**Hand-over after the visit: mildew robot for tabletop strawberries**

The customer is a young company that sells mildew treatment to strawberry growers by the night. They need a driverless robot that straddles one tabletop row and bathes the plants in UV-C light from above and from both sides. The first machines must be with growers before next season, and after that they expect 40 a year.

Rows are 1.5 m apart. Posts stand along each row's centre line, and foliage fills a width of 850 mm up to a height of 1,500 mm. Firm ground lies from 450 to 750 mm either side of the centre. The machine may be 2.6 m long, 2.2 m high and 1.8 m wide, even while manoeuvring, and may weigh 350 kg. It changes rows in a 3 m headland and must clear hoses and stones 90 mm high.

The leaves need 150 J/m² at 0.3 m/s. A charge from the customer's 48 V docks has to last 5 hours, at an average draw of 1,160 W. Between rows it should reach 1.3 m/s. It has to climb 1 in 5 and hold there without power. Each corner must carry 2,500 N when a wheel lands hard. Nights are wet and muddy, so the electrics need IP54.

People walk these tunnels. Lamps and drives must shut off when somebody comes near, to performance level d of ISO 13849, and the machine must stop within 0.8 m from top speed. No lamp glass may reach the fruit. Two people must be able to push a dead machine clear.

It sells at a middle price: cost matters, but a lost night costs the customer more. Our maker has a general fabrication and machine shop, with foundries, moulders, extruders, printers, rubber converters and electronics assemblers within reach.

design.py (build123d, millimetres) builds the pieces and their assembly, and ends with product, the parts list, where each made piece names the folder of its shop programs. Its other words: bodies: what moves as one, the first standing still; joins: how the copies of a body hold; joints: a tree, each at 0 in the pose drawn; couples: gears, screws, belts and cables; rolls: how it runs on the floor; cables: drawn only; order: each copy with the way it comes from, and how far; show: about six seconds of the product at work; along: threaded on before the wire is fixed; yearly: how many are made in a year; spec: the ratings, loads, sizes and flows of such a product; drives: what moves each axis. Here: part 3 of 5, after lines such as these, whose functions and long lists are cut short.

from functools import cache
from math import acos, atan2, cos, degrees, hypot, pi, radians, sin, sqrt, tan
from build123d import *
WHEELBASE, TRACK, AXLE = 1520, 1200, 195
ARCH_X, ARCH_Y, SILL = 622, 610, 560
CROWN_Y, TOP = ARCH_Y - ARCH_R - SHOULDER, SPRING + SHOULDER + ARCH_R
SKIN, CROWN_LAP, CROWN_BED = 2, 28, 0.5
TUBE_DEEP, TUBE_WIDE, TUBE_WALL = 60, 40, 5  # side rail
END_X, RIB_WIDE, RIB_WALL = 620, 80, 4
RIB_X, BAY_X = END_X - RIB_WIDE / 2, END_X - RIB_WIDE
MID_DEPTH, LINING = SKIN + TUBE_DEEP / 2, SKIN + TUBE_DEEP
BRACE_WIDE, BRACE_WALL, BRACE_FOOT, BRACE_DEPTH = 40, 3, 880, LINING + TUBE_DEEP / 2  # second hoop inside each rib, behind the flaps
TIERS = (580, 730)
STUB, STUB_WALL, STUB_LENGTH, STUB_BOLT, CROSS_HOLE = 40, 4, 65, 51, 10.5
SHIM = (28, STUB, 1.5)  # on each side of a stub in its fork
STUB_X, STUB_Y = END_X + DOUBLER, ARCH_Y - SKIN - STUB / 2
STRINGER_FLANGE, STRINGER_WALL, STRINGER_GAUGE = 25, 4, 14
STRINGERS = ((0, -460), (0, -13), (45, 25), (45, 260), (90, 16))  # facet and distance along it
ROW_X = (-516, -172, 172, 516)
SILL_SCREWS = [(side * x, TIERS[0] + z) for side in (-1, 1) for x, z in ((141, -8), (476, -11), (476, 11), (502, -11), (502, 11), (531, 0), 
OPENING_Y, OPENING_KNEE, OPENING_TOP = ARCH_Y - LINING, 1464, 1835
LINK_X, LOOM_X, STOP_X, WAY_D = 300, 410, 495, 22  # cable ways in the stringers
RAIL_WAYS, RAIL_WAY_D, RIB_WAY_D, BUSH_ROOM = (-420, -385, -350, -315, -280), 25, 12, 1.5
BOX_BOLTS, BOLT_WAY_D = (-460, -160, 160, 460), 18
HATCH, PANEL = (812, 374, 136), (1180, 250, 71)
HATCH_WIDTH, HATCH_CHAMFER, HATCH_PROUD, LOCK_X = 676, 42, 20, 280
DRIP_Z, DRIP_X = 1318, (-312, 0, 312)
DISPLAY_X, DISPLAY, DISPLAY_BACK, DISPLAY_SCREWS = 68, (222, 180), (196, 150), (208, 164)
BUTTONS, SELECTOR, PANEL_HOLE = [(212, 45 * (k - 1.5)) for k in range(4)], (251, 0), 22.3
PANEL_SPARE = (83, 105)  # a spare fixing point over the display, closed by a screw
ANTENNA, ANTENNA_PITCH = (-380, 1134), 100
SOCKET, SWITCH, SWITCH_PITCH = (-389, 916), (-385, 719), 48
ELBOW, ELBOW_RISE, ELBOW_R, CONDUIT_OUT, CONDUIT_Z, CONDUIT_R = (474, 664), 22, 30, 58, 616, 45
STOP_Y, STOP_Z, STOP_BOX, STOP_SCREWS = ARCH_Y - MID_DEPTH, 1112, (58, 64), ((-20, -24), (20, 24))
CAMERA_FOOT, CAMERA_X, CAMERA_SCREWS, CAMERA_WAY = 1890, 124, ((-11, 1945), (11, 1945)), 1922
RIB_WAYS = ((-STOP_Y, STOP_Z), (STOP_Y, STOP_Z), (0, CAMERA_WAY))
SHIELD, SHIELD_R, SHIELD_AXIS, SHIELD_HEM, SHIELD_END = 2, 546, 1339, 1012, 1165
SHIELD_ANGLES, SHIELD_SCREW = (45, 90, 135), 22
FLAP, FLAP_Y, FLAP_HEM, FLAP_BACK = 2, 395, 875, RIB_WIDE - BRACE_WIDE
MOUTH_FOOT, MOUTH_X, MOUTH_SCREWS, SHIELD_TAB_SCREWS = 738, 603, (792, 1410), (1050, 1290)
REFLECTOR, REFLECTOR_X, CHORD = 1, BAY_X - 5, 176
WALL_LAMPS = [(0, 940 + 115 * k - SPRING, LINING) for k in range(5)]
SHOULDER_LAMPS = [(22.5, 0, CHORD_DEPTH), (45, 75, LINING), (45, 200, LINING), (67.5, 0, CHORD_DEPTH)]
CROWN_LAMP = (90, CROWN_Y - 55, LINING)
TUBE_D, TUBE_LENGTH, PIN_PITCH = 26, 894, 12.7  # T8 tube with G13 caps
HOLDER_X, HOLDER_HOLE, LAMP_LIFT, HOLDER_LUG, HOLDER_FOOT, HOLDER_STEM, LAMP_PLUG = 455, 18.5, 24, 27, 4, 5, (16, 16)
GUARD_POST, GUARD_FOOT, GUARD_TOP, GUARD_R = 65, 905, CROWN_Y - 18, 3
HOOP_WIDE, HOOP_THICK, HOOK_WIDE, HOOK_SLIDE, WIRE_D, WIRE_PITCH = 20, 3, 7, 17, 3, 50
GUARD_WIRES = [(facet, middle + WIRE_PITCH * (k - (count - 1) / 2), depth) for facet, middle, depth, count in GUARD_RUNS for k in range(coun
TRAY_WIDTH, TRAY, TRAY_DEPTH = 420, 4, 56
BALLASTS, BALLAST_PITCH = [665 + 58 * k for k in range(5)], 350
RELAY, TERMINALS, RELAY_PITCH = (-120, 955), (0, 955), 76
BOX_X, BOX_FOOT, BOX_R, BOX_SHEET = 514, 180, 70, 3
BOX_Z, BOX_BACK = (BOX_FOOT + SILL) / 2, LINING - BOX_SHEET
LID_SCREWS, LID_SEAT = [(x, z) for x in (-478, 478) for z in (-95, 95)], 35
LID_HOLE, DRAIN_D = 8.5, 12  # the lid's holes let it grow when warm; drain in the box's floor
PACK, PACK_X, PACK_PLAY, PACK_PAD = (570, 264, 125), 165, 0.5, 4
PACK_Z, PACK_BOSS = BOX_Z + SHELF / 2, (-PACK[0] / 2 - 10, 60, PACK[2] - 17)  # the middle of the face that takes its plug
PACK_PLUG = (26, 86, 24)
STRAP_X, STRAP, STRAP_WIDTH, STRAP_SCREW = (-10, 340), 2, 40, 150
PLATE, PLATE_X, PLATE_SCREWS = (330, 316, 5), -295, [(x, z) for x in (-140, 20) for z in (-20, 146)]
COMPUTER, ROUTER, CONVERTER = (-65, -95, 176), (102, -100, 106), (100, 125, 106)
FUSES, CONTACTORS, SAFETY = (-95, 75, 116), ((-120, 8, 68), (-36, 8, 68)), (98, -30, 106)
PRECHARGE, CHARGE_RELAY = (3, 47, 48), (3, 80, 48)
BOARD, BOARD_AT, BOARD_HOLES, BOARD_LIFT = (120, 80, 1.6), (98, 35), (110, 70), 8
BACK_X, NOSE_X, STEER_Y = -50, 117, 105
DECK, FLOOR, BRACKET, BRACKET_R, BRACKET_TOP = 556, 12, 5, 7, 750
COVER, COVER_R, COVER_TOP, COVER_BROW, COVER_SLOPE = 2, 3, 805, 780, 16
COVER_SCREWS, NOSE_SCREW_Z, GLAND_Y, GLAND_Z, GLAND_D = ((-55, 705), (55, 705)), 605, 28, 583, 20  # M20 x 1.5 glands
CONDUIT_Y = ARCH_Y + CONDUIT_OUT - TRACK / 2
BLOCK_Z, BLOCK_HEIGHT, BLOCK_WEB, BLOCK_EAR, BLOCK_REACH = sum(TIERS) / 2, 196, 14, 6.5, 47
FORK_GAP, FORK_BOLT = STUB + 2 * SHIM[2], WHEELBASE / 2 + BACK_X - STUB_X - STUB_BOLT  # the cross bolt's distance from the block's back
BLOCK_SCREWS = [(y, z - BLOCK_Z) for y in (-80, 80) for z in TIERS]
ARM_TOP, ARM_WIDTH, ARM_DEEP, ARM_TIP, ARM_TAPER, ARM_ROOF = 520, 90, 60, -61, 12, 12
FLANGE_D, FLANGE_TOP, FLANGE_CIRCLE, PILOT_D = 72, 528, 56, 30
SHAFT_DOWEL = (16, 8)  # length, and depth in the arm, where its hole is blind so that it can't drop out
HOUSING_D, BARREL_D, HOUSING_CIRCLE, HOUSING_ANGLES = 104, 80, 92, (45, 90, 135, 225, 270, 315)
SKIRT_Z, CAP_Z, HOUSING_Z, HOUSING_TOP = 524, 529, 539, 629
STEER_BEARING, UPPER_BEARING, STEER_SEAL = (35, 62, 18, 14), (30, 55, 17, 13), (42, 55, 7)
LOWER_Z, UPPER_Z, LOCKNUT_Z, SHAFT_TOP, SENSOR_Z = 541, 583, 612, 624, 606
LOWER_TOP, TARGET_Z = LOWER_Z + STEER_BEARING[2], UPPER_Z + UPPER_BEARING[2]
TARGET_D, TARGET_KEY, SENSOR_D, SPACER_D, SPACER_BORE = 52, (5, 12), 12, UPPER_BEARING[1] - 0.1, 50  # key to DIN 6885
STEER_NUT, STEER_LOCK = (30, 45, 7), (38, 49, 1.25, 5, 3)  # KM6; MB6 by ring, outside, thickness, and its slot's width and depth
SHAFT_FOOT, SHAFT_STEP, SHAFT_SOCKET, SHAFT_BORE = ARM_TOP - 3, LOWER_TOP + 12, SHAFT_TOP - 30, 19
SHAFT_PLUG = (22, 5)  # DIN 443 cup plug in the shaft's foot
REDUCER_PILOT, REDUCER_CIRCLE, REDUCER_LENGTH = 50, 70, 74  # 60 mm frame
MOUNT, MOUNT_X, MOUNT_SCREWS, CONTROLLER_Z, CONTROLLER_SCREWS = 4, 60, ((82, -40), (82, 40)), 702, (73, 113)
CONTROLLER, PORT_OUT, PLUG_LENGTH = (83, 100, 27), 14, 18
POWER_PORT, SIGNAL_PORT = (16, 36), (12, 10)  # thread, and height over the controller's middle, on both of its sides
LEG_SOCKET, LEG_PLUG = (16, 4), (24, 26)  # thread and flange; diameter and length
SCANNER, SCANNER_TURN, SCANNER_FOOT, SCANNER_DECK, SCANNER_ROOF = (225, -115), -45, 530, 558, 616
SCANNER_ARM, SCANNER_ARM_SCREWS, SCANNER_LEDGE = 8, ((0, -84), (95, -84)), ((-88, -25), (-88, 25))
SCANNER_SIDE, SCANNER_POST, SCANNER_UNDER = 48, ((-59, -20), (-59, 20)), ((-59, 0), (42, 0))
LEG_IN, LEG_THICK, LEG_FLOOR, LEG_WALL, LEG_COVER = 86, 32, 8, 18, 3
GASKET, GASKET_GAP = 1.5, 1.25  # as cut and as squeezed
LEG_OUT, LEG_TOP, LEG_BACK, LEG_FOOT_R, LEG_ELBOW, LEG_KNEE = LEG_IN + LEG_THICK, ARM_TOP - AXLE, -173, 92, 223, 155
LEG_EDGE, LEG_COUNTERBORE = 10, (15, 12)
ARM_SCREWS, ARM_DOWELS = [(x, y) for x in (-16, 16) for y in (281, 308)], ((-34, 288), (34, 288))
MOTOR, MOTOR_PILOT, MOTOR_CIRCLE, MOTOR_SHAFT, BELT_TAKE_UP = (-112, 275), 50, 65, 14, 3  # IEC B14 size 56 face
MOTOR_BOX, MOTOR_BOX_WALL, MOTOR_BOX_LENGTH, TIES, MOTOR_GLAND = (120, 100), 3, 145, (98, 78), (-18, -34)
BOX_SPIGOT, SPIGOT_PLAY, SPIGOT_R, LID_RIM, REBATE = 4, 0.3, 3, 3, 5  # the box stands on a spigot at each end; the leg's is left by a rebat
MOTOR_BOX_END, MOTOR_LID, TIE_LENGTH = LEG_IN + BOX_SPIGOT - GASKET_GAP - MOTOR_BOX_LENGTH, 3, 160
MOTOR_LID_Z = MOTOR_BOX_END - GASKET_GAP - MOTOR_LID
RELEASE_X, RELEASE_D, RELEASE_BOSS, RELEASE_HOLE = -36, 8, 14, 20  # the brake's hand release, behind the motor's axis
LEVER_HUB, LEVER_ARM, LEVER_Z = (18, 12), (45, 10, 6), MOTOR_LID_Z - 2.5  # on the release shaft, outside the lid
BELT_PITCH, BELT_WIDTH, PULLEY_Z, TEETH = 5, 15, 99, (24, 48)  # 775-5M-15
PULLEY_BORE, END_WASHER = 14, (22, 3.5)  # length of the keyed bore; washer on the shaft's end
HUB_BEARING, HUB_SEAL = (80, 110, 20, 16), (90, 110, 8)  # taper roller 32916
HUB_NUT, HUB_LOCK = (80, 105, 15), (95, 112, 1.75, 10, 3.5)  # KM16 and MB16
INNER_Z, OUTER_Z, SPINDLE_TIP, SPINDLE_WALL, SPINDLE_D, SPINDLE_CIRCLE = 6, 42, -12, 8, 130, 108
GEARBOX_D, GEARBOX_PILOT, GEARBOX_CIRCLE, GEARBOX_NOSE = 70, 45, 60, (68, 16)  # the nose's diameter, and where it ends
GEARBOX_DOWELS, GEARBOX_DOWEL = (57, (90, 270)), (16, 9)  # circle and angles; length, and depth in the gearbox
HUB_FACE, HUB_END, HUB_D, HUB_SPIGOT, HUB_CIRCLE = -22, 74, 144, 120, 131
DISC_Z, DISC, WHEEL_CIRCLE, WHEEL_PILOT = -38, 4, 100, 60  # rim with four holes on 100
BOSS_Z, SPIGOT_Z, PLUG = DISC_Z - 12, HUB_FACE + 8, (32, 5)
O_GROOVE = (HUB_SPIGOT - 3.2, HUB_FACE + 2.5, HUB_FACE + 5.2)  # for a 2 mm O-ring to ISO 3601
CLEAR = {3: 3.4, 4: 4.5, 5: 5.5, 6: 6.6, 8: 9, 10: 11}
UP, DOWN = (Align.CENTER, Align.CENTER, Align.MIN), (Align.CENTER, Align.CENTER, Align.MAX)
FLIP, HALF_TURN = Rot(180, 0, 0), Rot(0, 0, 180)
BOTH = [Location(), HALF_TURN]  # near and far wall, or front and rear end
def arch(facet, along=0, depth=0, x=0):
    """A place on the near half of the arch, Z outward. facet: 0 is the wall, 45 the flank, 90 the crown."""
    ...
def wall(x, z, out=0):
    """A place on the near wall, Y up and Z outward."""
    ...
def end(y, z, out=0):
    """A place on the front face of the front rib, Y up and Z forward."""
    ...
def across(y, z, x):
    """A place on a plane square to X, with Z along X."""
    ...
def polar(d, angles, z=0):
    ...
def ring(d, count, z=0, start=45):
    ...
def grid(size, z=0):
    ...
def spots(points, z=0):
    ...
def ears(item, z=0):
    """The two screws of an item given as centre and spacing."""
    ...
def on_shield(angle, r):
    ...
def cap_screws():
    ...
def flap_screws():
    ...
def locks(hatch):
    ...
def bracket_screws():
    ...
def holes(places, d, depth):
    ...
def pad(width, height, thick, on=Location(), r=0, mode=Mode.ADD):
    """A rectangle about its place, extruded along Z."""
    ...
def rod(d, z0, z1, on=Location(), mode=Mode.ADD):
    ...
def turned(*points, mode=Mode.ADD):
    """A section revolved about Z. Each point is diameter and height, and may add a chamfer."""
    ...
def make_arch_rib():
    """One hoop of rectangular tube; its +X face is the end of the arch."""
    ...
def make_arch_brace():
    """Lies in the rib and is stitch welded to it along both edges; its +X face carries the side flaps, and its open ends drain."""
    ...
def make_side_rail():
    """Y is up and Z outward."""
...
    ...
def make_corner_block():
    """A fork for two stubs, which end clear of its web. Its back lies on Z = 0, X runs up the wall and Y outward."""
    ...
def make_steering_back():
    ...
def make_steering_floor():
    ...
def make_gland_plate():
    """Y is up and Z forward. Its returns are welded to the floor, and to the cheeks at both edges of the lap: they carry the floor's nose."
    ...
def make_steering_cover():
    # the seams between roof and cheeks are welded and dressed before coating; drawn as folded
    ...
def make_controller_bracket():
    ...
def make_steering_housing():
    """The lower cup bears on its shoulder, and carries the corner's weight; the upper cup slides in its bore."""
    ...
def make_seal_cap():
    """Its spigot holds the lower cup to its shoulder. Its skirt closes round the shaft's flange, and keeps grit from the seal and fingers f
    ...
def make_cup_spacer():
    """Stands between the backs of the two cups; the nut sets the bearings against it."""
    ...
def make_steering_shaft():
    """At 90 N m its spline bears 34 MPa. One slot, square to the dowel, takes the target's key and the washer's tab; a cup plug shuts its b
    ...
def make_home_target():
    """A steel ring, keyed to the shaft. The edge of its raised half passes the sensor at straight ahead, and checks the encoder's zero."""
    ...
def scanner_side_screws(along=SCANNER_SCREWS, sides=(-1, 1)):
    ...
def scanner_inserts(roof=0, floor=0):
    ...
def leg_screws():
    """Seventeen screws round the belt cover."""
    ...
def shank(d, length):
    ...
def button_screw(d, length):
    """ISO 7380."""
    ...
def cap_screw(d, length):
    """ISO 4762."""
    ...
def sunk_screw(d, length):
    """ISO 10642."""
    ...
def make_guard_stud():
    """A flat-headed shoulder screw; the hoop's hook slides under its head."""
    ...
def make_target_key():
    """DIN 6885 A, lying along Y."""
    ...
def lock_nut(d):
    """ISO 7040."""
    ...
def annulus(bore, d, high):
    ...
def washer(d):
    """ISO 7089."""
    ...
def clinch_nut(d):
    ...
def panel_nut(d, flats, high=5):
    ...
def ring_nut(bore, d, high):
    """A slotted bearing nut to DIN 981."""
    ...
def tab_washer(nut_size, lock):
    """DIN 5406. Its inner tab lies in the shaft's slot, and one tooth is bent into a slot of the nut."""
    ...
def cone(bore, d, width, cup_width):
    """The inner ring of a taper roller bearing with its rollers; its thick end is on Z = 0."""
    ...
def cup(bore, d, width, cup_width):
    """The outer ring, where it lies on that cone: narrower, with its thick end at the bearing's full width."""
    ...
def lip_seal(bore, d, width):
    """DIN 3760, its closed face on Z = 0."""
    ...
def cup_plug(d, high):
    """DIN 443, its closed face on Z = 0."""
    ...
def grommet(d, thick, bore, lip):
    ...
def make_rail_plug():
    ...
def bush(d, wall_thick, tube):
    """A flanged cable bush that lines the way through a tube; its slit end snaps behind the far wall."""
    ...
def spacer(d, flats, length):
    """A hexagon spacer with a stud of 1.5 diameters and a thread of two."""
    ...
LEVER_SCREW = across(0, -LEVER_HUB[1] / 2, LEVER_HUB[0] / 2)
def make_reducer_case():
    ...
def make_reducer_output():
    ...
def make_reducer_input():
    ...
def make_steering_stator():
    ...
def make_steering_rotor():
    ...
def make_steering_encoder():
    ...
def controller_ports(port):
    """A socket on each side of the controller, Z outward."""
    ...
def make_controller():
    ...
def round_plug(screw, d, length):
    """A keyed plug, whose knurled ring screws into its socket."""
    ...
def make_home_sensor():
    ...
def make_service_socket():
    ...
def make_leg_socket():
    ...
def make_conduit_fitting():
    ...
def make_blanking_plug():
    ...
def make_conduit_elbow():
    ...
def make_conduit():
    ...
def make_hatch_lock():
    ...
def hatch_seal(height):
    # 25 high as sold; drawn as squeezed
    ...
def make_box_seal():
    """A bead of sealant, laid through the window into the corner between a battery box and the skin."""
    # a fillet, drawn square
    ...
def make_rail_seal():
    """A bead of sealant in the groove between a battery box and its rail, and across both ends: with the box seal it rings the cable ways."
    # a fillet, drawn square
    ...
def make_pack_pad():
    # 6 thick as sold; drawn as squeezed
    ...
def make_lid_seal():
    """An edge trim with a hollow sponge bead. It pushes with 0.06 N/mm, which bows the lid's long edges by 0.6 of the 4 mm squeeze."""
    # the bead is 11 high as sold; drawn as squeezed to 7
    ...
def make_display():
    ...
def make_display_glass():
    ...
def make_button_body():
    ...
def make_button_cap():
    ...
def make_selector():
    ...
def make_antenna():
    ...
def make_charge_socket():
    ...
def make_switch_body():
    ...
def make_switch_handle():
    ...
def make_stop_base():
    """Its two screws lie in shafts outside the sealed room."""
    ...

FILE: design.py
@cache
def make_stop_lid():
    with BuildPart() as part:
        pad(*STOP_BOX, 28, Pos(0, 0, 29), 4)
        chamfer(part.edges().group_by(Axis.Z)[-1], 2.5)
        turned((0, 57), (46, 57), (50, 72), (46, 84), (39, 84), (39, 76), (0, 76))
        pad(24, 24, -17, Pos(0, 0, 29))
        holes(spots(STOP_SCREWS, 57), 8.6, 28)
    return part.part


@cache
def make_stop_mushroom():
    with BuildPart() as part:
        turned((0, 76), (22, 76), (22, 84), (38, 85), (38, 92), (28, 96), (0, 97))
    return part.part


@cache
def make_camera():
    """Y is up and Z forward."""
    with BuildPart() as part:
        pad(58, 20, 62, Pos(0, 22, CAMERA_X - 31), 6)
        fillet(part.edges().group_by(Axis.Z)[-1] + part.edges().group_by(Axis.Z)[0], 4)
        holes([Pos(x, 22, CAMERA_X + 31) for x in (-15, 0, 15)], 8, 1)
        holes([Pos(x, 12, CAMERA_X) * Rot(90, 0, 0) for x in (-14, 14)], 4, 10)
    return part.part


@cache
def make_scanner():
    with BuildPart() as part:
        pad(62, 62, SCANNER_DECK - SCANNER_FOOT, Pos(0, 0, SCANNER_FOOT), 3)
        turned((0, SCANNER_DECK), (58, SCANNER_DECK), (58, SCANNER_DECK + 12), (62, SCANNER_DECK + 12), (70, SCANNER_DECK + 38), (70, SCANNER_DECK + 46, 3), (0, SCANNER_DECK + 46))
        holes([p * Pos(0, 0, 31 - SCANNER_SIDE) for p in scanner_side_screws()], 5, 10)
    return part.part


# ---------------------------------------------------------------- bought electrics

@cache
def make_uv_tube():
    with BuildPart() as part:
        half = TUBE_LENGTH / 2
        turned((0, -half), (TUBE_D - 1.5, -half), (TUBE_D - 1.5, 16 - half), (TUBE_D, 19 - half), (TUBE_D, half - 19), (TUBE_D - 1.5, half - 16), (TUBE_D - 1.5, half), (0, half))
        for side in (-1, 1):
            rod(2.4, -half - 7, half + 7, Pos(0, side * PIN_PITCH / 2))
    return part.part


@cache
def make_lamp_holder():
    """A closed cup whose gland ring seals on the tube's sleeve; two of them, screwed down, shut a tube in.
    Their leads have 100 of slack, so a tube comes out with them. Z points into the tunnel and -X to the tube; the stem is its socket."""
    face, axis = TUBE_LENGTH / 2 - HOLDER_X + 0.5, across(0, LAMP_LIFT, 0)
    with BuildPart() as part:
        pad(48, 28, HOLDER_FOOT, Pos(10, 0), 4)
        pad(26, 24, LAMP_LIFT, r=3)
        rod(36, -26, 13, axis)
        rod(42, -40, -26, axis)
        rod(HOLDER_HOLE - 0.5, -HOLDER_STEM, 0)
        rod(TUBE_D, -40, face, axis, Mode.SUBTRACT)
        for side in (-1, 1):
            rod(2.4, face, face + 8, axis * Pos(side * PIN_PITCH / 2, 0), Mode.SUBTRACT)
        holes([Pos(0, 0, -HOLDER_STEM) * FLIP], 12, 8)
        holes([Pos(HOLDER_LUG, 0, HOLDER_FOOT)], CLEAR[4], HOLDER_FOOT)
    return part.part


def eared(length, width, high, pitch, r=3):
    """The case of a unit that two screws hold down."""
    pad(length, width, high, r=r)
    pad(pitch + 12, 20, 2, r=3)
    holes(ears((0, 0, pitch), 2), CLEAR[4], 2)


def sockets(count, pitch, size, on):
    for k in range(count):
        pad(*size, -4, on * Pos(pitch * (k - (count - 1) / 2), 0), mode=Mode.SUBTRACT)


@cache
def make_ballast():
    with BuildPart() as part:
        eared(BALLAST_PITCH - 16, 40, 28, BALLAST_PITCH)
    return part.part


@cache
def make_lamp_relay():
    with BuildPart() as part:
        eared(RELAY_PITCH - 14, 40, 38, RELAY_PITCH)
    return part.part


@cache
def make_lamp_terminals():
    with BuildPart() as part:
        eared(RELAY_PITCH - 14, 40, 36, RELAY_PITCH)
        pad(RELAY_PITCH - 12, 42, 8, Pos(0, 0, 36), 4)
    return part.part


@cache
def make_computer():
    with BuildPart() as part:
        eared(COMPUTER[2] - 16, 110, 55, COMPUTER[2])
        with Locations((0, -15, 55)):
            with GridLocations(10, 0, 15, 1):
                Box(6, 80, 10, align=DOWN, mode=Mode.SUBTRACT)
        sockets(8, 19, (15, 14), Pos(0, 40, 55))
    return part.part


@cache
def make_router():
    with BuildPart() as part:
        eared(ROUTER[2] - 16, 90, 32, ROUTER[2])
        sockets(4, 20, (16, 14), Pos(0, 15, 32))
    return part.part

@cache
def make_inertial_unit():
    with BuildPart() as part:
        eared(ROUTER[2] - 16, 54, 32, ROUTER[2], 6)
        sockets(2, 60, (14, 14), Pos(0, 15, 32))
    return part.part


@cache
def make_converter():
    with BuildPart() as part:
        eared(CONVERTER[2] - 16, 45, 30, CONVERTER[2])
        sockets(9, 9, (5, 45), Pos(0, 0, 30))
    return part.part


@cache
def make_fuse_block():
    with BuildPart() as part:
        eared(FUSES[2] - 16, 50, 35, FUSES[2])
        sockets(6, 15, (10, 14), Pos(0, -10, 35))
    return part.part


@cache
def make_contactor():
    """Each of its two studs lies under an insulating boot."""
    pitch = CONTACTORS[0][2]
    with BuildPart() as part:
        eared(pitch - 16, 50, 50, pitch, 22)
        for side in (-1, 1):
            rod(20, 50, 62, Pos(side * 13, 0))
    return part.part


@cache
def make_precharge_unit():
    with BuildPart() as part:
        eared(PRECHARGE[2] - 14, 26, 30, PRECHARGE[2])
        sockets(3, 10, (6, 8), Pos(0, 0, 30))
    return part.part


@cache
def make_charge_relay():
    with BuildPart() as part:
        eared(CHARGE_RELAY[2] - 14, 28, 36, CHARGE_RELAY[2])
        sockets(2, 16, (11, 11), Pos(0, 5, 36))
        sockets(1, 0, (11, 8), Pos(0, -8, 36))
    return part.part


@cache
def make_safety_relay():
    with BuildPart() as part:
        eared(SAFETY[2] - 16, 40, 45, SAFETY[2])
        for row in (-1, 1):
            sockets(4, 21, (17, 12), Pos(0, 10 * row, 45))
    return part.part


PACK_SOCKET = Pos(*PACK_BOSS) * Rot(0, -90, 90)


@cache
def make_battery_pack():
    with BuildPart() as part:
        pad(*PACK, r=6)
        chamfer(part.edges().filter_by(Axis.X).group_by(Axis.Z)[-1] + (part.edges().group_by(Axis.Z)[-1] - part.edges().filter_by(Axis.X)), 3)
        for x in STRAP_X:
            for side in (-1, 1):
                pad(8, PACK[1] - 30, PACK[2] + 2, Pos(x - PACK_X + side * (STRAP_WIDTH / 2 + PACK_PLAY + 4), 0))
        pad(PACK_PLUG[1] + 4, PACK_PLUG[2] + 2, -12, PACK_SOCKET, 2)
        holes([PACK_SOCKET], 6, 10)
    return part.part


@cache
def make_pack_plug():
    """Shrouded, keyed, and drawn home by its captive screw."""
    length, width, high = PACK_PLUG
    with BuildPart() as part:
        pad(width, high, length, r=4)
        shank(6, 8)
    return part.part


# ---------------------------------------------------------------- where each copy stands

# near front, far front, far rear, near rear; the hand is the side of the module's Y on which its leg hangs
CORNERS = [(turn * Pos(WHEELBASE / 2, hand * TRACK / 2), hand) for turn in BOTH for hand in (-1, 1)]
CORNER_NAMES = ["near front", "far front", "far rear", "near rear"]
SCANNER_AT = CORNERS[0][0] * Pos(*SCANNER) * Rot(0, 0, SCANNER_TURN)  # a second one stands half a turn from it, on the far rear corner
HATCH_AT, PANEL_AT = wall(0, HATCH[0], HATCH_PROUD), wall(0, PANEL[0], HATCH_PROUD)
PLATE_AT, TRAY_AT = wall(PLATE_X, BOX_Z, PLATE[2] - BOX_BACK), wall(0, 0, TRAY - TRAY_DEPTH)
ALL_LAMPS = [*WALL_LAMPS, *SHOULDER_LAMPS, CROWN_LAMP]
REDUCER_TOP, ORIGIN = HOUSING_TOP + REDUCER_LENGTH, Location()
CROSS_BOLT = (STUB_X + STUB_BOLT - WHEELBASE / 2, STUB_Y - TRACK / 2, FORK_GAP / 2 + BLOCK_EAR)


def twice(*places):
    """On the near and the far wall, or at the front and the rear."""
    return [turn * p for turn in BOTH for p in places]


def at_corners(*places):
    return [corner * p for corner, hand in CORNERS for p in places]


def handed(places):
    """places: what stands in a steering module of that hand."""
    return [corner * p for corner, hand in CORNERS for p in places(hand)]


def on_arms(*places):
    return handed(lambda hand: [Rot(0, 0, 90 - 90 * hand) * p for p in places])


def on_axles(*places):
    return handed(lambda hand: [Pos(0, 0, AXLE) * Rot(-90 * hand, 0, 0) * p for p in places])


def on_legs(points, z, turn=ORIGIN):
    """Points of the leg's outline, which is mirrored from hand to hand."""
    return handed(lambda hand: [Pos(0, 0, AXLE) * Rot(-90 * hand, 0, 0) * Pos(x, -hand * y, z) * turn for x, y in points])


def leg_sheets(z, thick):
    """Flat pieces serve both hands, turned over."""
    return handed(lambda hand: [Pos(0, 0, AXLE) * Rot(-90 * hand, 0, 0) * (Pos(0, 0, z) if hand < 0 else Pos(0, 0, z + thick) * FLIP)])


def about_motor(places):
    return [(MOTOR[0] + p.position.X, MOTOR[1] + p.position.Y) for p in places]


def motor_glands(x, turn=ORIGIN):
    return handed(lambda hand: [across(hand * MOTOR_GLAND[1], AXLE + MOTOR[1] + MOTOR_GLAND[0], MOTOR[0] + MOTOR_BOX[0] / 2 + x) * turn])


def cross_bolts(side, lift=0):
    x, y, half = CROSS_BOLT
    return handed(lambda hand: [Pos(x, hand * (y + side * (half + lift)), z) * Rot(-90 * hand * side, 0, 0) for z in TIERS])


def flap_sheets(out, thick):
    """Flat pieces on the braces serve both sides, turned over."""
    return twice(end(0, 0, out + thick - FLAP_BACK) * Rot(0, 180, 0), end(0, 0, out - FLAP_BACK))


def in_mouth(heights, thick):
    return twice(*[Pos(MOUTH_X, side * (OPENING_Y - thick), z) * Rot(90 * side, 0, 0) for side in (-1, 1) for z in heights])


def on_brackets(r, turn=ORIGIN):
    return twice(*[Pos(ARCH_X + SHIELD_SCREW, *on_shield(a, r)) * Rot(a - 90, 0, 0) * turn for a in SHIELD_ANGLES])


def lamp_holders(lamps):
    return [p * FLIP * (HALF_TURN if k % 2 == 0 else ORIGIN) for k, p in enumerate(holders(lamps, REFLECTOR))]


def on_plate(item):
    return PLATE_AT * Pos(*item[:2])


STOPS = twice(end(-STOP_Y, STOP_Z), end(STOP_Y, STOP_Z))
BRACKETS = twice(end(0, CAMERA_FOOT, SKIN))
BUTTON_AT = [PANEL_AT * p for p in spots(BUTTONS)]
BOARD_POSTS = [PLATE_AT * Pos(*BOARD_AT) * p for p in grid(BOARD_HOLES)]
LOCKS = [wall(0, h[0]) * p for h in (HATCH, PANEL) for p in locks(h)]
ELBOWS = [wall(side * ELBOW[0], ELBOW[1]) for side in (1, -1)]
GUARD_POSTS = [[arch(*s, LINING + REFLECTOR, x) * FLIP for x in ROW_X] for s in STRINGERS]
HOLDERS = twice(*lamp_holders(ALL_LAMPS))
PACK_AT, CONTROLLER_AT = wall(PACK_X, PACK_Z, -BOX_BACK), across(0, CONTROLLER_Z, MOUNT_X + MOUNT)
NOSE = NOSE_X - COVER
RELEASES = on_legs([(MOTOR[0] + RELEASE_X, MOTOR[1])], 0, HALF_TURN)

AT = {
    "Arch rib": twice(Pos(RIB_X, 0)),
    "Arch brace": twice(Pos(BAY_X + BRACE_WIDE / 2, 0)),
    "Side rail": twice(wall(0, TIERS[0], -MID_DEPTH)),
    "Rib cap": twice(*[Pos(RIB_X, hand * (ARCH_Y - MID_DEPTH), SILL) for hand in (-1, 1)]),
    "Rib doubler": twice(*[end(hand * (ARCH_Y - MID_DEPTH), 0) for hand in (-1, 1)]),
    "Stub": twice(*[Pos(STUB_X, hand * STUB_Y, z) for hand in (-1, 1) for z in TIERS]),
    "Stub sleeve": twice(*[Pos(STUB_X + STUB_BOLT, hand * STUB_Y + STUB / 2 - STUB_WALL, z) * Rot(90, 0, 0) for hand in (-1, 1) for z in TIERS]),
    "Stringer": twice(*[arch(*s, MID_DEPTH) for s in STRINGERS]),
    "Grommet": twice(*[arch(*s, MID_DEPTH, side * x) * Pos(0, -STRINGER_GAUGE) * Rot(-90, 0, 0) for s in STRINGERS for x in (LINK_X, LOOM_X, STOP_X) for side in (-1, 1)]),
    "Rail bush": twice(*[Pos(x, MID_DEPTH - ARCH_Y, SILL + TUBE_WIDE) for x in RAIL_WAYS]),
    "Rib bush": twice(*[end(y, z, -RIB_WIDE) * FLIP for y, z in RIB_WAYS]),
    "Ballast tray": twice(wall(0, 0, -TRAY_DEPTH)),
    "Ballast": twice(*[TRAY_AT * Pos(0, z) for z in BALLASTS]),
    "Lamp relay": twice(TRAY_AT * Pos(*RELAY)),
    "Lamp terminals": twice(TRAY_AT * Pos(*TERMINALS)),
    "Tray screw": twice(*[TRAY_AT * p for p in tray_screws(2)]),
    "Battery box": twice(wall(0, BOX_Z, -LINING)),
    "Box band": twice(wall(0, BOX_Z, -LINING)),
    "Pack shelf": twice(PACK_AT * Pos(0, -PACK[1] / 2) * Rot(-90, 0, 0)),
    "Box drain": twice(Pos(PLATE_X, LINING - BOX_SHEET - (TUBE_DEEP - BOX_SHEET) / 2 - ARCH_Y, BOX_FOOT + BOX_SHEET) * FLIP),
    "Box bolt": twice(*[Pos(x, MID_DEPTH - ARCH_Y, SILL + TUBE_WALL + 1.6) for x in BOX_BOLTS]),
    "Box washer": twice(*[Pos(x, MID_DEPTH - ARCH_Y, SILL + TUBE_WALL) for x in BOX_BOLTS]),
    "Box nut": twice(*[Pos(x, MID_DEPTH - ARCH_Y, SILL - BOX_SHEET) * FLIP for x in BOX_BOLTS]),
    "Rail plug": twice(*[Pos(x, MID_DEPTH - ARCH_Y, SILL + TUBE_WIDE - TUBE_WALL) for x in BOX_BOLTS]),
    "Box seal": twice(wall(0, BOX_Z, -LINING)),
    "Rail seal": twice(wall(0, BOX_Z, -LINING)),
    "Lid post": twice(*[wall(x, BOX_Z + z, -BOX_BACK) for x, z in LID_SCREWS]),
    "Post screw": twice(*[wall(x, BOX_Z + z, -LINING) * FLIP for x, z in LID_SCREWS]),
    "Electronics plate": twice(wall(PLATE_X, BOX_Z, -BOX_BACK)),
    "Plate screw": twice(*[wall(PLATE_X + x, BOX_Z + z, -LINING) * FLIP for x, z in PLATE_SCREWS]),
    "Computer": twice(on_plate(COMPUTER)),
    "Fuse block": twice(on_plate(FUSES)),
    "Contactor": twice(*map(on_plate, CONTACTORS)),
    "Precharge unit": twice(on_plate(PRECHARGE)),
    "Safety relay": [on_plate(SAFETY)],
    "Charge relay": [on_plate(CHARGE_RELAY)],
    "Converter": twice(on_plate(CONVERTER)),
    "Router": [on_plate(ROUTER)],
    "Inertial unit": [HALF_TURN * on_plate(ROUTER)],
    "Unit screw": twice(*[PLATE_AT * p for item in (COMPUTER, FUSES, *CONTACTORS, PRECHARGE, CONVERTER, ROUTER) for p in ears(item, 2)]),
    "Near unit screw": [PLATE_AT * p for item in (SAFETY, CHARGE_RELAY) for p in ears(item, 2)],
    "Board spacer": BOARD_POSTS,
    "Main board": [PLATE_AT * Pos(*BOARD_AT, BOARD_LIFT)],
    "Board screw": [p * Pos(0, 0, BOARD_LIFT + BOARD[2]) for p in BOARD_POSTS],
    "Battery pack": twice(PACK_AT),
    "Pack plug": twice(PACK_AT * PACK_SOCKET),
    "Pack strap": twice(*[wall(x, BOX_Z, -BOX_BACK) for x in STRAP_X]),
    "Pack pad": twice(*[wall(x, PACK_Z, -BOX_BACK) for x in STRAP_X]),
    "Strap nut": twice(*[wall(x, BOX_Z + z, -LINING) * FLIP for x, z in strap_screws()]),
    "Strap screw": twice(*[wall(x, BOX_Z + z, STRAP - BOX_BACK) for x, z in strap_screws()]),
    "Battery lid": twice(wall(0, BOX_Z)),
    "Lid seal": twice(wall(0, BOX_Z)),
    "Lid washer": twice(*[wall(x, BOX_Z + z, LID_SEAT) for x, z in LID_SCREWS]),
    "Lid screw": twice(*[wall(x, BOX_Z + z, LID_SEAT + 1.6) for x, z in LID_SCREWS]),
    "Wall reflector": BOTH,
    "Shoulder reflector": BOTH,
    "Crown reflector": [Pos(0, 0, TOP - LINING - REFLECTOR)],
    "Reflector screw": twice(*[wall(x, TIERS[0], -LINING - REFLECTOR) * FLIP for x in ROW_X]),
    "Holder nut": [p * Pos(HOLDER_LUG, 0, -REFLECTOR) * FLIP for p in HOLDERS],
    "Lamp holder": HOLDERS,
    "Holder screw": [p * Pos(HOLDER_LUG, 0, HOLDER_FOOT) for p in HOLDERS],
    "Lamp plug": [p * Pos(0, 0, -HOLDER_STEM) * FLIP for p in HOLDERS],
    "UV tube": twice(*[arch(facet, along, depth + REFLECTOR + LAMP_LIFT) * Rot(0, 90, 0) for facet, along, depth in ALL_LAMPS]),
    "Guard post": twice(*[p for row in GUARD_POSTS for p in row]),
    "Guard stud": twice(*[p * Pos(0, 0, GUARD_POST) for row in GUARD_POSTS[1:] for p in row]),
    "Guard hoop": twice(*[Pos(x, 0) for x in ROW_X]),
    "Guard wire": twice(*[arch(facet, along, depth + WIRE_D / 2) for facet, along, depth in GUARD_WIRES]),
    "Guard screw": twice(*[p * Pos(0, 0, GUARD_POST + HOOP_THICK) for p in GUARD_POSTS[0]]),
    "Near skin": [ORIGIN],
    "Far skin": [HALF_TURN],
    "Skin screw": twice(*skin_screws(0)),
    "Sill screw": twice(*[wall(x, z) for x, z in SILL_SCREWS]),
    "Crown seal": [Pos(0, 0, TOP)],
    "Crown plate": [Pos(0, 0, TOP + CROWN_BED)],
    "Crown screw": twice(*[arch(*STRINGERS[-1], -CROWN_BED - SKIN, x) for x in ROW_X]),
    "End cap": twice(end(0, 0)),
    "Cap screw": twice(*[end(y, z, SKIN) for y, z in cap_screws()]),
    "Drip rail": twice(wall(0, DRIP_Z)),
    "Drip nut": twice(*[wall(x, DRIP_Z, -SKIN) * FLIP for x in DRIP_X]),
    "Drip screw": twice(*[wall(x, DRIP_Z, SKIN) for x in DRIP_X]),
    "Service hatch": twice(HATCH_AT),
    "Hatch seal": twice(wall(0, HATCH[0])),
    "Control plate": [PANEL_AT],
    "Blank plate": [HALF_TURN * PANEL_AT],
    "Plate seal": twice(wall(0, PANEL[0])),
    "Hatch lock": twice(*[p * Pos(0, 0, HATCH_PROUD) for p in LOCKS]),
    "Lock nut": twice(*[p * Pos(0, 0, -SKIN) * FLIP for p in LOCKS]),
    "Display": [PANEL_AT * Pos(DISPLAY_X, 0)],
    "Display glass": [PANEL_AT * Pos(DISPLAY_X, 0)],
    "Display screw": [PANEL_AT * Pos(DISPLAY_X, 0) * p * FLIP for p in grid(DISPLAY_SCREWS, -SKIN)],
    "Panel nut": [PANEL_AT * Pos(*PANEL_SPARE, -SKIN) * FLIP],
    "Panel screw": [PANEL_AT * Pos(*PANEL_SPARE)],
    "Button body": BUTTON_AT,
    "Button cap": BUTTON_AT,
    "Selector": [PANEL_AT * Pos(*SELECTOR)],
    "Button nut": [PANEL_AT * p * FLIP for p in spots([*BUTTONS, SELECTOR], -SKIN)],
    "Antenna": [wall(*ANTENNA)],
    "Antenna screw": [wall(*ANTENNA, -SKIN) * Pos(0, side * ANTENNA_PITCH / 2) * FLIP for side in (-1, 1)],
    "Charge socket": [wall(*SOCKET)],
    "Socket nut": [wall(*SOCKET, -SKIN) * FLIP],
    "Switch visor": [wall(*SWITCH)],
    "Switch handle": [wall(*SWITCH, 1.5)],
    "Switch body": [wall(*SWITCH, -SKIN)],
    "Switch screw": [wall(*SWITCH, 6.5) * p for p in ears((0, 0, SWITCH_PITCH))],
    "Conduit elbow": twice(*[p * Rot(0, 0, angle) for p, angle in zip(ELBOWS, (ELBOW_RISE, 180 - ELBOW_RISE))]),
    "Elbow nut": twice(*[p * Pos(0, 0, -SKIN) * FLIP for p in ELBOWS]),
    "Conduit": twice(*[p * Pos(0, 0, CONDUIT_OUT) * Rot(0, angle, 0) for p, angle in zip(ELBOWS, (0, 180))]),
    "Stop base": STOPS,
    "Stop lid": STOPS,
    "Stop mushroom": STOPS,
    "Stop screw": [s * p for s in STOPS for p in spots(STOP_SCREWS, 4)],
    "Camera bracket": BRACKETS,
    "Camera": BRACKETS,
    "Camera screw": [b * Pos(x, 0, CAMERA_X) * Rot(90, 0, 0) for b in BRACKETS for x in (-14, 14)],
    "Camera bracket screw": twice(*[end(y, z, SKIN + 8) for y, z in CAMERA_SCREWS]),
    "Mouth strip": twice(*[Pos(MOUTH_X, side * OPENING_Y + SKIN * (side < 0), 0) * Rot(90, 0, 0) for side in (-1, 1)]),
    "Mouth screw": in_mouth(MOUTH_SCREWS, SKIN),
    "Side flap": flap_sheets(0, FLAP),
    "Flap strip": flap_sheets(FLAP, SKIN),
    "Flap screw": twice(*[end(side * y, z, FLAP + SKIN - FLAP_BACK) for side in (-1, 1) for y, z in flap_screws()]),
    "Head flap": twice(end(0, 0, -FLAP)),
    "Head strip": twice(end(0, 0, -FLAP - SKIN)),
    "Head nut": twice(*[end(y, z, -FLAP - SKIN) * FLIP for y, z in bracket_screws()]),
    "Head screw": twice(*[end(y, z, 2 * SKIN) for y, z in bracket_screws()]),
    "Shield bracket": twice(*[end(y, z, SKIN) * Rot(0, 0, a - 90) for a, (y, z) in zip(SHIELD_ANGLES, bracket_screws())]),
    "Shield nut": on_brackets(SHIELD_R - SHIELD - SKIN - 0.1, FLIP),
    "Shield": BOTH,
    "Shield washer": on_brackets(SHIELD_R),
    "Shield screw": on_brackets(SHIELD_R + 0.8),
    "Tab screw": in_mouth(SHIELD_TAB_SCREWS, SKIN + SHIELD),
    "Corner block": handed(lambda hand: [Plane((BACK_X, 0, BLOCK_Z), (0, 0, hand), (-1, 0, 0)).location]),
    "Block screw": at_corners(*[across(y, BLOCK_Z + z, BACK_X + BRACKET) for y, z in BLOCK_SCREWS]),
    "Fork shim": [p for pair in zip(*[cross_bolts(side, -BLOCK_EAR - SHIM[2]) for side in (-1, 1)]) for p in pair],
    "Cross bolt": cross_bolts(1),
    "Cross washer": cross_bolts(-1),
    "Cross nut": cross_bolts(-1, 2),
    "Steering back": at_corners(ORIGIN),
    "Steering floor": at_corners(ORIGIN),
    "Gland plate": at_corners(across(0, 0, NOSE - BRACKET)),
    "Steering cover": at_corners(ORIGIN),
    "Cover nut": at_corners(*[across(y, z, BACK_X + BRACKET + COVER) for y, z in COVER_SCREWS]),
    "Cover screw": at_corners(across(0, NOSE_SCREW_Z, NOSE_X), *[across(y, z, BACK_X) * FLIP for y, z in COVER_SCREWS]),
    "Steering housing": at_corners(ORIGIN),
    "Seal cap": at_corners(ORIGIN),
    "Housing screw": at_corners(*polar(HOUSING_CIRCLE, HOUSING_ANGLES, DECK + FLOOR)),
    "Steering seal": at_corners(Pos(0, 0, CAP_Z)),
    "Steering cone": at_corners(Pos(0, 0, LOWER_Z)),
    "Steering cup": at_corners(Pos(0, 0, LOWER_Z)),
    "Cup spacer": at_corners(Pos(0, 0, LOWER_TOP)),
    "Upper cone": at_corners(Pos(0, 0, TARGET_Z) * FLIP),
    "Upper cup": at_corners(Pos(0, 0, TARGET_Z) * FLIP),
    "Steering shaft": on_arms(ORIGIN),
    "Shaft plug": on_arms(Pos(0, 0, SHAFT_FOOT + SHAFT_PLUG[1]) * FLIP),
    "Target key": on_arms(across(0, TARGET_Z + TARGET_KEY[1] / 2, UPPER_BEARING[0] / 2 - STEER_LOCK[4])),
    "Home target": on_arms(Pos(0, 0, TARGET_Z)),
    "Steering tab washer": on_arms(Pos(0, 0, LOCKNUT_Z)),
    "Steering nut": on_arms(Pos(0, 0, LOCKNUT_Z + STEER_LOCK[2])),
    "Home sensor": at_corners(across(0, SENSOR_Z, 27)),
    "Reducer case": at_corners(Pos(0, 0, HOUSING_TOP)),
    "Reducer output": on_arms(Pos(0, 0, HOUSING_TOP)),
    "Reducer input": at_corners(Pos(0, 0, HOUSING_TOP)),
    "Reducer screw": at_corners(*ring(REDUCER_CIRCLE, 4, HOUSING_TOP + 8)),
    "Steering stator": at_corners(Pos(0, 0, REDUCER_TOP)),
    "Steering rotor": at_corners(Pos(0, 0, REDUCER_TOP)),
    "Steering encoder": at_corners(Pos(0, 0, REDUCER_TOP)),
    "Steering motor screw": at_corners(*ring(REDUCER_CIRCLE, 4, REDUCER_TOP + 7, 0)),
    "Controller bracket": at_corners(ORIGIN),
    "Mount screw": at_corners(*spots(MOUNT_SCREWS, DECK + FLOOR + MOUNT)),
    "Controller": at_corners(CONTROLLER_AT),
    "Power plug": at_corners(*[CONTROLLER_AT * p for p in controller_ports(POWER_PORT)]),
    "Signal plug": at_corners(*[CONTROLLER_AT * p for p in controller_ports(SIGNAL_PORT)]),
    "Controller screw": at_corners(*[across(0, CONTROLLER_Z, MOUNT_X + MOUNT + 3) * p for p in grid(CONTROLLER_SCREWS)]),
    "Conduit fitting": handed(lambda hand: [across(hand * CONDUIT_Y, CONDUIT_Z, BACK_X) * FLIP]),
    "Blanking plug": handed(lambda hand: [across(-hand * CONDUIT_Y, CONDUIT_Z, BACK_X) * FLIP]),
    "Fitting nut": at_corners(*[across(side * CONDUIT_Y, CONDUIT_Z, BACK_X + BRACKET) for side in (-1, 1)]),
    "Leg socket": handed(lambda hand: [across(-hand * GLAND_Y, GLAND_Z, NOSE)]),
    "Leg plug": handed(lambda hand: [across(-hand * GLAND_Y, GLAND_Z, NOSE + LEG_SOCKET[1])]),
    "Service socket": handed(lambda hand: [across(hand * GLAND_Y, GLAND_Z, NOSE)]),
    "Arm": on_arms(Pos(0, 0, ARM_TOP)),
    "Arm screw": on_arms(*[p * FLIP for p in ring(FLANGE_CIRCLE, 4, ARM_TOP - ARM_ROOF)]),
    "Shaft dowel": on_arms(*polar(FLANGE_CIRCLE, [90], ARM_TOP - SHAFT_DOWEL[1])),
    "Leg dowel": on_legs(ARM_DOWELS, LEG_IN - 11),
    "Leg A": on_axles(ORIGIN)[0::2],
    "Leg B": on_axles(ORIGIN)[1::2],
    "Leg screw": on_legs(ARM_SCREWS, LEG_OUT - LEG_COUNTERBORE[1]),
    "Leg gasket": leg_sheets(LEG_OUT, GASKET),
    "Leg cover": leg_sheets(LEG_OUT + GASKET_GAP, LEG_COVER),
    "Leg cover screw": on_legs(leg_screws(), LEG_OUT + GASKET_GAP + LEG_COVER),
    "Drive stator": on_legs([MOTOR], 0),
    "Drive rotor": on_legs([MOTOR], 0),
    "Drive brake": on_legs([MOTOR], 0),
    "Brake disc": on_legs([MOTOR], 0),
    "Drive encoder": on_legs([MOTOR], 0),
    "Release shaft": RELEASES,
    "Release seal": [p * Pos(0, 0, MOTOR_LID_Z) for p in RELEASES],
    "Release lever": [p * Pos(0, 0, LEVER_Z) for p in RELEASES],
    "Lever screw": [p * Pos(0, 0, LEVER_Z) * LEVER_SCREW * Pos(0, 0, -0.5) for p in RELEASES],
    "Drive motor washer": on_legs(about_motor(ring(MOTOR_CIRCLE, 4)), LEG_IN + LEG_FLOOR),
    "Drive motor screw": on_legs(about_motor(ring(MOTOR_CIRCLE, 4)), LEG_IN + LEG_FLOOR + 1),
    "Motor pulley": on_legs([MOTOR], PULLEY_Z),
    "Gearbox pulley": on_axles(Pos(0, 0, PULLEY_Z)),
    "Pulley washer": on_legs([MOTOR, (0, 0)], PULLEY_Z + PULLEY_BORE),
    "Pulley screw": on_legs([MOTOR, (0, 0)], PULLEY_Z + PULLEY_BORE + END_WASHER[1]),
    "Belt": handed(lambda hand: [Pos(0, 0, AXLE) * Rot(-90 * hand, 0, 0) * Pos(0, 0, PULLEY_Z + 1.75) * Rot(0, 0, degrees(atan2(-hand * MOTOR[1], MOTOR[0])))]),
    "Motor box A": on_legs([MOTOR], 0)[0::2],
    "Motor box B": on_legs([MOTOR], 0)[1::2],
    "Motor gasket": [p * Pos(0, 0, z) for p in on_legs([MOTOR], 0) for z in (LEG_IN + BOX_SPIGOT - GASKET, MOTOR_LID_Z + MOTOR_LID)],
    "Motor box lid": on_legs([MOTOR], MOTOR_LID_Z),
    "Tie rod": on_legs(about_motor(grid(TIES)), LEG_IN + LEG_FLOOR - TIE_LENGTH, FLIP),
    "Dome nut": on_legs(about_motor(grid(TIES)), MOTOR_LID_Z, FLIP),
    "Motor gland": motor_glands(0),
    "Gland nut": motor_glands(-MOTOR_BOX_WALL, FLIP),
    "Spindle": on_axles(ORIGIN),
    "Spindle screw": on_axles(*ring(SPINDLE_CIRCLE, 6, LEG_IN + LEG_FLOOR, 0)),
    "Gearbox case": on_axles(ORIGIN),
    "Gearbox output": on_axles(ORIGIN),
    "Gearbox input": on_axles(ORIGIN),
    "Gearbox dowel": on_axles(*polar(*GEARBOX_DOWELS, SPINDLE_TIP + SPINDLE_WALL + GEARBOX_DOWEL[1] - GEARBOX_DOWEL[0])),
    "Gearbox screw": on_axles(*[p * FLIP for p in ring(GEARBOX_CIRCLE, 4, SPINDLE_TIP)]),
    "Hub": on_axles(ORIGIN),
    "Hub cone": on_axles(Pos(0, 0, OUTER_Z + HUB_BEARING[2]) * FLIP, Pos(0, 0, INNER_Z)),
    "Hub cup": on_axles(Pos(0, 0, OUTER_Z + HUB_BEARING[2]) * FLIP, Pos(0, 0, INNER_Z)),
    "Hub seal": on_axles(Pos(0, 0, HUB_END - 1) * FLIP),
    "Hub tab washer": on_axles(Pos(0, 0, INNER_Z) * FLIP),
    "Hub nut": on_axles(Pos(0, 0, INNER_Z - HUB_LOCK[2]) * FLIP),
    "Wheel flange": on_axles(ORIGIN),
    "O-ring": on_axles(Pos(0, 0, sum(O_GROOVE[1:]) / 2)),
    "Hub plug": on_axles(Pos(0, 0, BOSS_Z)),
    "Flange screw": on_axles(*[p * FLIP for p in ring(HUB_CIRCLE, 8, DISC_Z, 22.5)]),
    "Rim": on_axles(ORIGIN),
    "Tyre": [Pos(corner.position) * Pos(0, 0, AXLE) * Rot(90, 0, 0) for corner, hand in CORNERS],
    "Wheel washer": on_axles(*[p * FLIP for p in ring(WHEEL_CIRCLE, 4, DISC_Z - DISC)]),
    "Wheel bolt": on_axles(*[p * FLIP for p in ring(WHEEL_CIRCLE, 4, DISC_Z - DISC - 2)]),
    "Scanner arm": twice(CORNERS[0][0] * Pos(0, 0, DECK - SCANNER_ARM)),
    "Scanner arm screw": twice(*[CORNERS[0][0] * p * FLIP for p in spots(SCANNER_ARM_SCREWS, DECK - SCANNER_ARM)]),
    "Scanner base": twice(SCANNER_AT),
    "Ledge insert": twice(*[SCANNER_AT * p for p in spots(SCANNER_LEDGE, DECK - SCANNER_ARM)]),
    "Ledge screw": twice(*[SCANNER_AT * p for p in spots(SCANNER_LEDGE, DECK)]),
    "Post insert": twice(*[SCANNER_AT * p for p in scanner_inserts()]),
    "Scanner": twice(SCANNER_AT),
    "Scanner screw": twice(*[SCANNER_AT * p for p in scanner_side_screws()]),
    "Scanner roof": twice(SCANNER_AT * Pos(0, 0, SCANNER_ROOF)),
    "Scanner floor": twice(SCANNER_AT * Pos(0, 0, SCANNER_FOOT - 3)),
    "Roof screw": twice(*[SCANNER_AT * p for p in scanner_inserts(SKIN, 3)]),
    "Scanner plug": twice(CORNERS[0][0] * across(-GLAND_Y, GLAND_Z, NOSE)),
}

if __name__ == "__main__":
    assembly = Compound(children=[
        *[p * make_arch_rib() for p in AT["Arch rib"]],  # Arch rib
        *[p * make_arch_brace() for p in AT["Arch brace"]],  # Arch brace
        *[p * make_side_rail() for p in AT["Side rail"]],  # Side rail
        *[p * make_rib_cap() for p in AT["Rib cap"]],  # Rib cap
        *[p * make_rib_doubler() for p in AT["Rib doubler"]],  # Rib doubler
        *[p * make_stub() for p in AT["Stub"]],  # Stub
        *[p * make_stub_sleeve() for p in AT["Stub sleeve"]],  # Stub sleeve
        *[p * make_stringer() for p in AT["Stringer"]],  # Stringer
        *[p * grommet(WAY_D, STRINGER_WALL, WAY_D - 3, 5) for p in AT["Grommet"]],  # Grommet
        *[p * bush(RAIL_WAY_D, 1.2, TUBE_WIDE) for p in AT["Rail bush"]],  # Rail bush
        *[p * bush(RIB_WAY_D, 1, RIB_WIDE) for p in AT["Rib bush"]],  # Rib bush
        *[p * make_ballast_tray() for p in AT["Ballast tray"]],  # Ballast tray
        *[p * make_ballast() for p in AT["Ballast"]],  # Ballast
        *[p * make_lamp_relay() for p in AT["Lamp relay"]],  # Lamp relay
        *[p * make_lamp_terminals() for p in AT["Lamp terminals"]],  # Lamp terminals
        *[p * button_screw(4, 8) for p in AT["Tray screw"]],  # Tray screw
        *[p * make_battery_box() for p in AT["Battery box"]],  # Battery box
        *[p * make_box_band() for p in AT["Box band"]],  # Box band

        *[p * make_pack_shelf() for p in AT["Pack shelf"]],  # Pack shelf
        *[p * grommet(DRAIN_D, BOX_SHEET, 4, 2) for p in AT["Box drain"]],  # Box drain
        *[p * cap_screw(8, 20) for p in AT["Box bolt"]],  # Box bolt
        *[p * washer(8) for p in AT["Box washer"]],  # Box washer
        *[p * lock_nut(8) for p in AT["Box nut"]],  # Box nut
        *[p * make_rail_plug() for p in AT["Rail plug"]],  # Rail plug
        *[p * make_box_seal() for p in AT["Box seal"]],  # Box seal
        *[p * make_rail_seal() for p in AT["Rail seal"]],  # Rail seal
        *[p * make_lid_post() for p in AT["Lid post"]],  # Lid post
        *[p * button_screw(6, 16) for p in AT["Post screw"]],  # Post screw
        *[p * make_electronics_plate() for p in AT["Electronics plate"]],  # Electronics plate
        *[p * button_screw(5, 8) for p in AT["Plate screw"]],  # Plate screw
        *[p * make_computer() for p in AT["Computer"]],  # Computer
        *[p * make_fuse_block() for p in AT["Fuse block"]],  # Fuse block
        *[p * make_contactor() for p in AT["Contactor"]],  # Contactor
        *[p * make_precharge_unit() for p in AT["Precharge unit"]],  # Precharge unit
        *[p * make_safety_relay() for p in AT["Safety relay"]],  # Safety relay
        *[p * make_charge_relay() for p in AT["Charge relay"]],  # Charge relay
        *[p * make_converter() for p in AT["Converter"]],  # Converter
        *[p * make_router() for p in AT["Router"]],  # Router
        *[p * make_inertial_unit() for p in AT["Inertial unit"]],  # Inertial unit
        *[p * cap_screw(4, 6) for p in AT["Unit screw"]],  # Unit screw
        *[p * cap_screw(4, 6) for p in AT["Near unit screw"]],  # Near unit screw
        *[p * spacer(3, 5.5, BOARD_LIFT) for p in AT["Board spacer"]],  # Board spacer
        *[p * make_main_board() for p in AT["Main board"]],  # Main board
        *[p * button_screw(3, 6) for p in AT["Board screw"]],  # Board screw
        *[p * make_battery_pack() for p in AT["Battery pack"]],  # Battery pack
        *[p * make_pack_plug() for p in AT["Pack plug"]],  # Pack plug
        *[p * make_pack_strap() for p in AT["Pack strap"]],  # Pack strap
        *[p * make_pack_pad() for p in AT["Pack pad"]],  # Pack pad
        *[p * clinch_nut(6) for p in AT["Strap nut"]],  # Strap nut
        *[p * button_screw(6, 10) for p in AT["Strap screw"]],  # Strap screw
        *[p * make_battery_lid() for p in AT["Battery lid"]],  # Battery lid
        *[p * make_lid_seal() for p in AT["Lid seal"]],  # Lid seal
        *[p * annulus(6.1, 18, 1.6) for p in AT["Lid washer"]],  # Lid washer
        *[p * button_screw(6, 16) for p in AT["Lid screw"]],  # Lid screw
        *[p * make_wall_reflector() for p in AT["Wall reflector"]],  # Wall reflector
        *[p * make_shoulder_reflector() for p in AT["Shoulder reflector"]],  # Shoulder reflector
        *[p * make_crown_reflector() for p in AT["Crown reflector"]],  # Crown reflector
        *[p * button_screw(4, 8) for p in AT["Reflector screw"]],  # Reflector screw
        *[p * clinch_nut(4) for p in AT["Holder nut"]],  # Holder nut
        *[p * make_lamp_holder() for p in AT["Lamp holder"]],  # Lamp holder
        *[p * button_screw(4, 8) for p in AT["Holder screw"]],  # Holder screw
        *[p * round_plug(12, *LAMP_PLUG) for p in AT["Lamp plug"]],  # Lamp plug
        *[p * make_uv_tube() for p in AT["UV tube"]],  # UV tube
        *[p * spacer(4, 7, GUARD_POST) for p in AT["Guard post"]],  # Guard post
        *[p * make_guard_stud() for p in AT["Guard stud"]],  # Guard stud
        *[p * make_guard_hoop() for p in AT["Guard hoop"]],  # Guard hoop
        *[p * make_guard_wire() for p in AT["Guard wire"]],  # Guard wire
        *[p * button_screw(4, 10) for p in AT["Guard screw"]],  # Guard screw
        *[p * make_near_skin() for p in AT["Near skin"]],  # Near skin
        *[p * make_far_skin() for p in AT["Far skin"]],  # Far skin
        *[p * button_screw(4, 8) for p in AT["Skin screw"]],  # Skin screw
        *[p * button_screw(5, 8) for p in AT["Sill screw"]],  # Sill screw
        *[p * make_crown_seal() for p in AT["Crown seal"]],  # Crown seal
        *[p * make_crown_plate() for p in AT["Crown plate"]],  # Crown plate
        *[p * button_screw(4, 10) for p in AT["Crown screw"]],  # Crown screw
        *[p * make_end_cap() for p in AT["End cap"]],  # End cap
        *[p * button_screw(4, 8) for p in AT["Cap screw"]],  # Cap screw
        *[p * make_drip_rail() for p in AT["Drip rail"]],  # Drip rail
        *[p * clinch_nut(4) for p in AT["Drip nut"]],  # Drip nut
        *[p * button_screw(4, 8) for p in AT["Drip screw"]],  # Drip screw
        *[p * make_service_hatch() for p in AT["Service hatch"]],  # Service hatch
        *[p * hatch_seal(HATCH[1]) for p in AT["Hatch seal"]],  # Hatch seal
        *[p * make_control_plate() for p in AT["Control plate"]],  # Control plate
        *[p * make_blank_plate() for p in AT["Blank plate"]],  # Blank plate
        *[p * hatch_seal(PANEL[1]) for p in AT["Plate seal"]],  # Plate seal
        *[p * make_hatch_lock() for p in AT["Hatch lock"]],  # Hatch lock
        *[p * clinch_nut(6) for p in AT["Lock nut"]],  # Lock nut
        *[p * make_display() for p in AT["Display"]],  # Display
        *[p * make_display_glass() for p in AT["Display glass"]],  # Display glass
        *[p * button_screw(4, 8) for p in AT["Display screw"]],  # Display screw
        *[p * clinch_nut(4) for p in AT["Panel nut"]],  # Panel nut
        *[p * button_screw(4, 8) for p in AT["Panel screw"]],  # Panel screw
        *[p * make_button_body() for p in AT["Button body"]],  # Button body
        *[p * make_button_cap() for p in AT["Button cap"]],  # Button cap
        *[p * make_selector() for p in AT["Selector"]],  # Selector
        *[p * panel_nut(22, 27) for p in AT["Button nut"]],  # Button nut
        *[p * make_antenna() for p in AT["Antenna"]],  # Antenna
        *[p * button_screw(4, 10) for p in AT["Antenna screw"]],  # Antenna screw
        *[p * make_charge_socket() for p in AT["Charge socket"]],  # Charge socket
        *[p * panel_nut(32, 41) for p in AT["Socket nut"]],  # Socket nut
        *[p * make_switch_visor() for p in AT["Switch visor"]],  # Switch visor
        *[p * make_switch_handle() for p in AT["Switch handle"]],  # Switch handle
        *[p * make_switch_body() for p in AT["Switch body"]],  # Switch body
        *[p * button_screw(4, 16) for p in AT["Switch screw"]],  # Switch screw
        *[p * make_conduit_elbow() for p in AT["Conduit elbow"]],  # Conduit elbow
        *[p * panel_nut(25, 32) for p in AT["Elbow nut"]],  # Elbow nut
        *[p * make_conduit() for p in AT["Conduit"]],  # Conduit
        *[p * make_stop_base() for p in AT["Stop base"]],  # Stop base
        *[p * make_stop_lid() for p in AT["Stop lid"]],  # Stop lid
        *[p * make_stop_mushroom() for p in AT["Stop mushroom"]],  # Stop mushroom
        *[p * button_screw(4, 10) for p in AT["Stop screw"]],  # Stop screw
        *[p * make_camera_bracket() for p in AT["Camera bracket"]],  # Camera bracket
        *[p * make_camera() for p in AT["Camera"]],  # Camera
        *[p * sunk_screw(4, 20) for p in AT["Camera screw"]],  # Camera screw
        *[p * button_screw(4, 16) for p in AT["Camera bracket screw"]],  # Camera bracket screw
        *[p * make_mouth_strip() for p in AT["Mouth strip"]],  # Mouth strip
        *[p * button_screw(4, 8) for p in AT["Mouth screw"]],  # Mouth screw
        *[p * make_side_flap() for p in AT["Side flap"]],  # Side flap
        *[p * make_flap_strip() for p in AT["Flap strip"]],  # Flap strip
        *[p * button_screw(4, 8) for p in AT["Flap screw"]],  # Flap screw
        *[p * make_head_flap() for p in AT["Head flap"]],  # Head flap
        *[p * make_head_strip() for p in AT["Head strip"]],  # Head strip
        *[p * clinch_nut(4) for p in AT["Head nut"]],  # Head nut
        *[p * button_screw(4, 12) for p in AT["Head screw"]],  # Head screw
        *[p * make_shield_bracket() for p in AT["Shield bracket"]],  # Shield bracket
        *[p * clinch_nut(4) for p in AT["Shield nut"]],  # Shield nut
        *[p * make_shield() for p in AT["Shield"]],  # Shield
        *[p * washer(4) for p in AT["Shield washer"]],  # Shield washer
        *[p * button_screw(4, 8) for p in AT["Shield screw"]],  # Shield screw
        *[p * button_screw(4, 10) for p in AT["Tab screw"]],  # Tab screw
        *[p * make_corner_block() for p in AT["Corner block"]],  # Corner block
        *[p * button_screw(8, 16) for p in AT["Block screw"]],  # Block screw
        *[p * make_fork_shim() for p in AT["Fork shim"]],  # Fork shim
        *[p * cap_screw(10, 70) for p in AT["Cross bolt"]],  # Cross bolt
        *[p * washer(10) for p in AT["Cross washer"]],  # Cross washer
        *[p * lock_nut(10) for p in AT["Cross nut"]],  # Cross nut
        *[p * make_steering_back() for p in AT["Steering back"]],  # Steering back
        *[p * make_steering_floor() for p in AT["Steering floor"]],  # Steering floor
        *[p * make_gland_plate() for p in AT["Gland plate"]],  # Gland plate
        *[p * make_steering_cover() for p in AT["Steering cover"]],  # Steering cover
        *[p * clinch_nut(4) for p in AT["Cover nut"]],  # Cover nut
        *[p * button_screw(4, 10) for p in AT["Cover screw"]],  # Cover screw
        *[p * make_steering_housing() for p in AT["Steering housing"]],  # Steering housing
        *[p * make_seal_cap() for p in AT["Seal cap"]],  # Seal cap
        *[p * cap_screw(6, 40) for p in AT["Housing screw"]],  # Housing screw
        *[p * lip_seal(*STEER_SEAL) for p in AT["Steering seal"]],  # Steering seal
        *[p * cone(*STEER_BEARING) for p in AT["Steering cone"]],  # Steering cone
        *[p * cup(*STEER_BEARING) for p in AT["Steering cup"]],  # Steering cup
        *[p * make_cup_spacer() for p in AT["Cup spacer"]],  # Cup spacer
        *[p * cone(*UPPER_BEARING) for p in AT["Upper cone"]],  # Upper cone
        *[p * cup(*UPPER_BEARING) for p in AT["Upper cup"]],  # Upper cup
        *[p * make_steering_shaft() for p in AT["Steering shaft"]],  # Steering shaft
        *[p * cup_plug(*SHAFT_PLUG) for p in AT["Shaft plug"]],  # Shaft plug
        *[p * make_target_key() for p in AT["Target key"]],  # Target key
        *[p * make_home_target() for p in AT["Home target"]],  # Home target
        *[p * tab_washer(STEER_NUT, STEER_LOCK) for p in AT["Steering tab washer"]],  # Steering tab washer
        *[p * ring_nut(*STEER_NUT) for p in AT["Steering nut"]],  # Steering nut
        *[p * make_home_sensor() for p in AT["Home sensor"]],  # Home sensor
        *[p * make_reducer_case() for p in AT["Reducer case"]],  # Reducer case
        *[p * make_reducer_output() for p in AT["Reducer output"]],  # Reducer output
        *[p * make_reducer_input() for p in AT["Reducer input"]],  # Reducer input
        *[p * cap_screw(5, 20) for p in AT["Reducer screw"]],  # Reducer screw
        *[p * make_steering_stator() for p in AT["Steering stator"]],  # Steering stator
        *[p * make_steering_rotor() for p in AT["Steering rotor"]],  # Steering rotor
        *[p * make_steering_encoder() for p in AT["Steering encoder"]],  # Steering encoder
        *[p * cap_screw(4, 16) for p in AT["Steering motor screw"]],  # Steering motor screw
        *[p * make_controller_bracket() for p in AT["Controller bracket"]],  # Controller bracket
        *[p * button_screw(5, 12) for p in AT["Mount screw"]],  # Mount screw
        *[p * make_controller() for p in AT["Controller"]],  # Controller
        *[p * round_plug(POWER_PORT[0], 20, PLUG_LENGTH) for p in AT["Power plug"]],  # Power plug
        *[p * round_plug(SIGNAL_PORT[0], 15, PLUG_LENGTH) for p in AT["Signal plug"]],  # Signal plug
        *[p * button_screw(4, 8) for p in AT["Controller screw"]],  # Controller screw
        *[p * make_conduit_fitting() for p in AT["Conduit fitting"]],  # Conduit fitting
        *[p * make_blanking_plug() for p in AT["Blanking plug"]],  # Blanking plug
        *[p * panel_nut(25, 32) for p in AT["Fitting nut"]],  # Fitting nut
        *[p * make_leg_socket() for p in AT["Leg socket"]],  # Leg socket
        *[p * round_plug(LEG_SOCKET[0], *LEG_PLUG) for p in AT["Leg plug"]],  # Leg plug
        *[p * make_service_socket() for p in AT["Service socket"]],  # Service socket
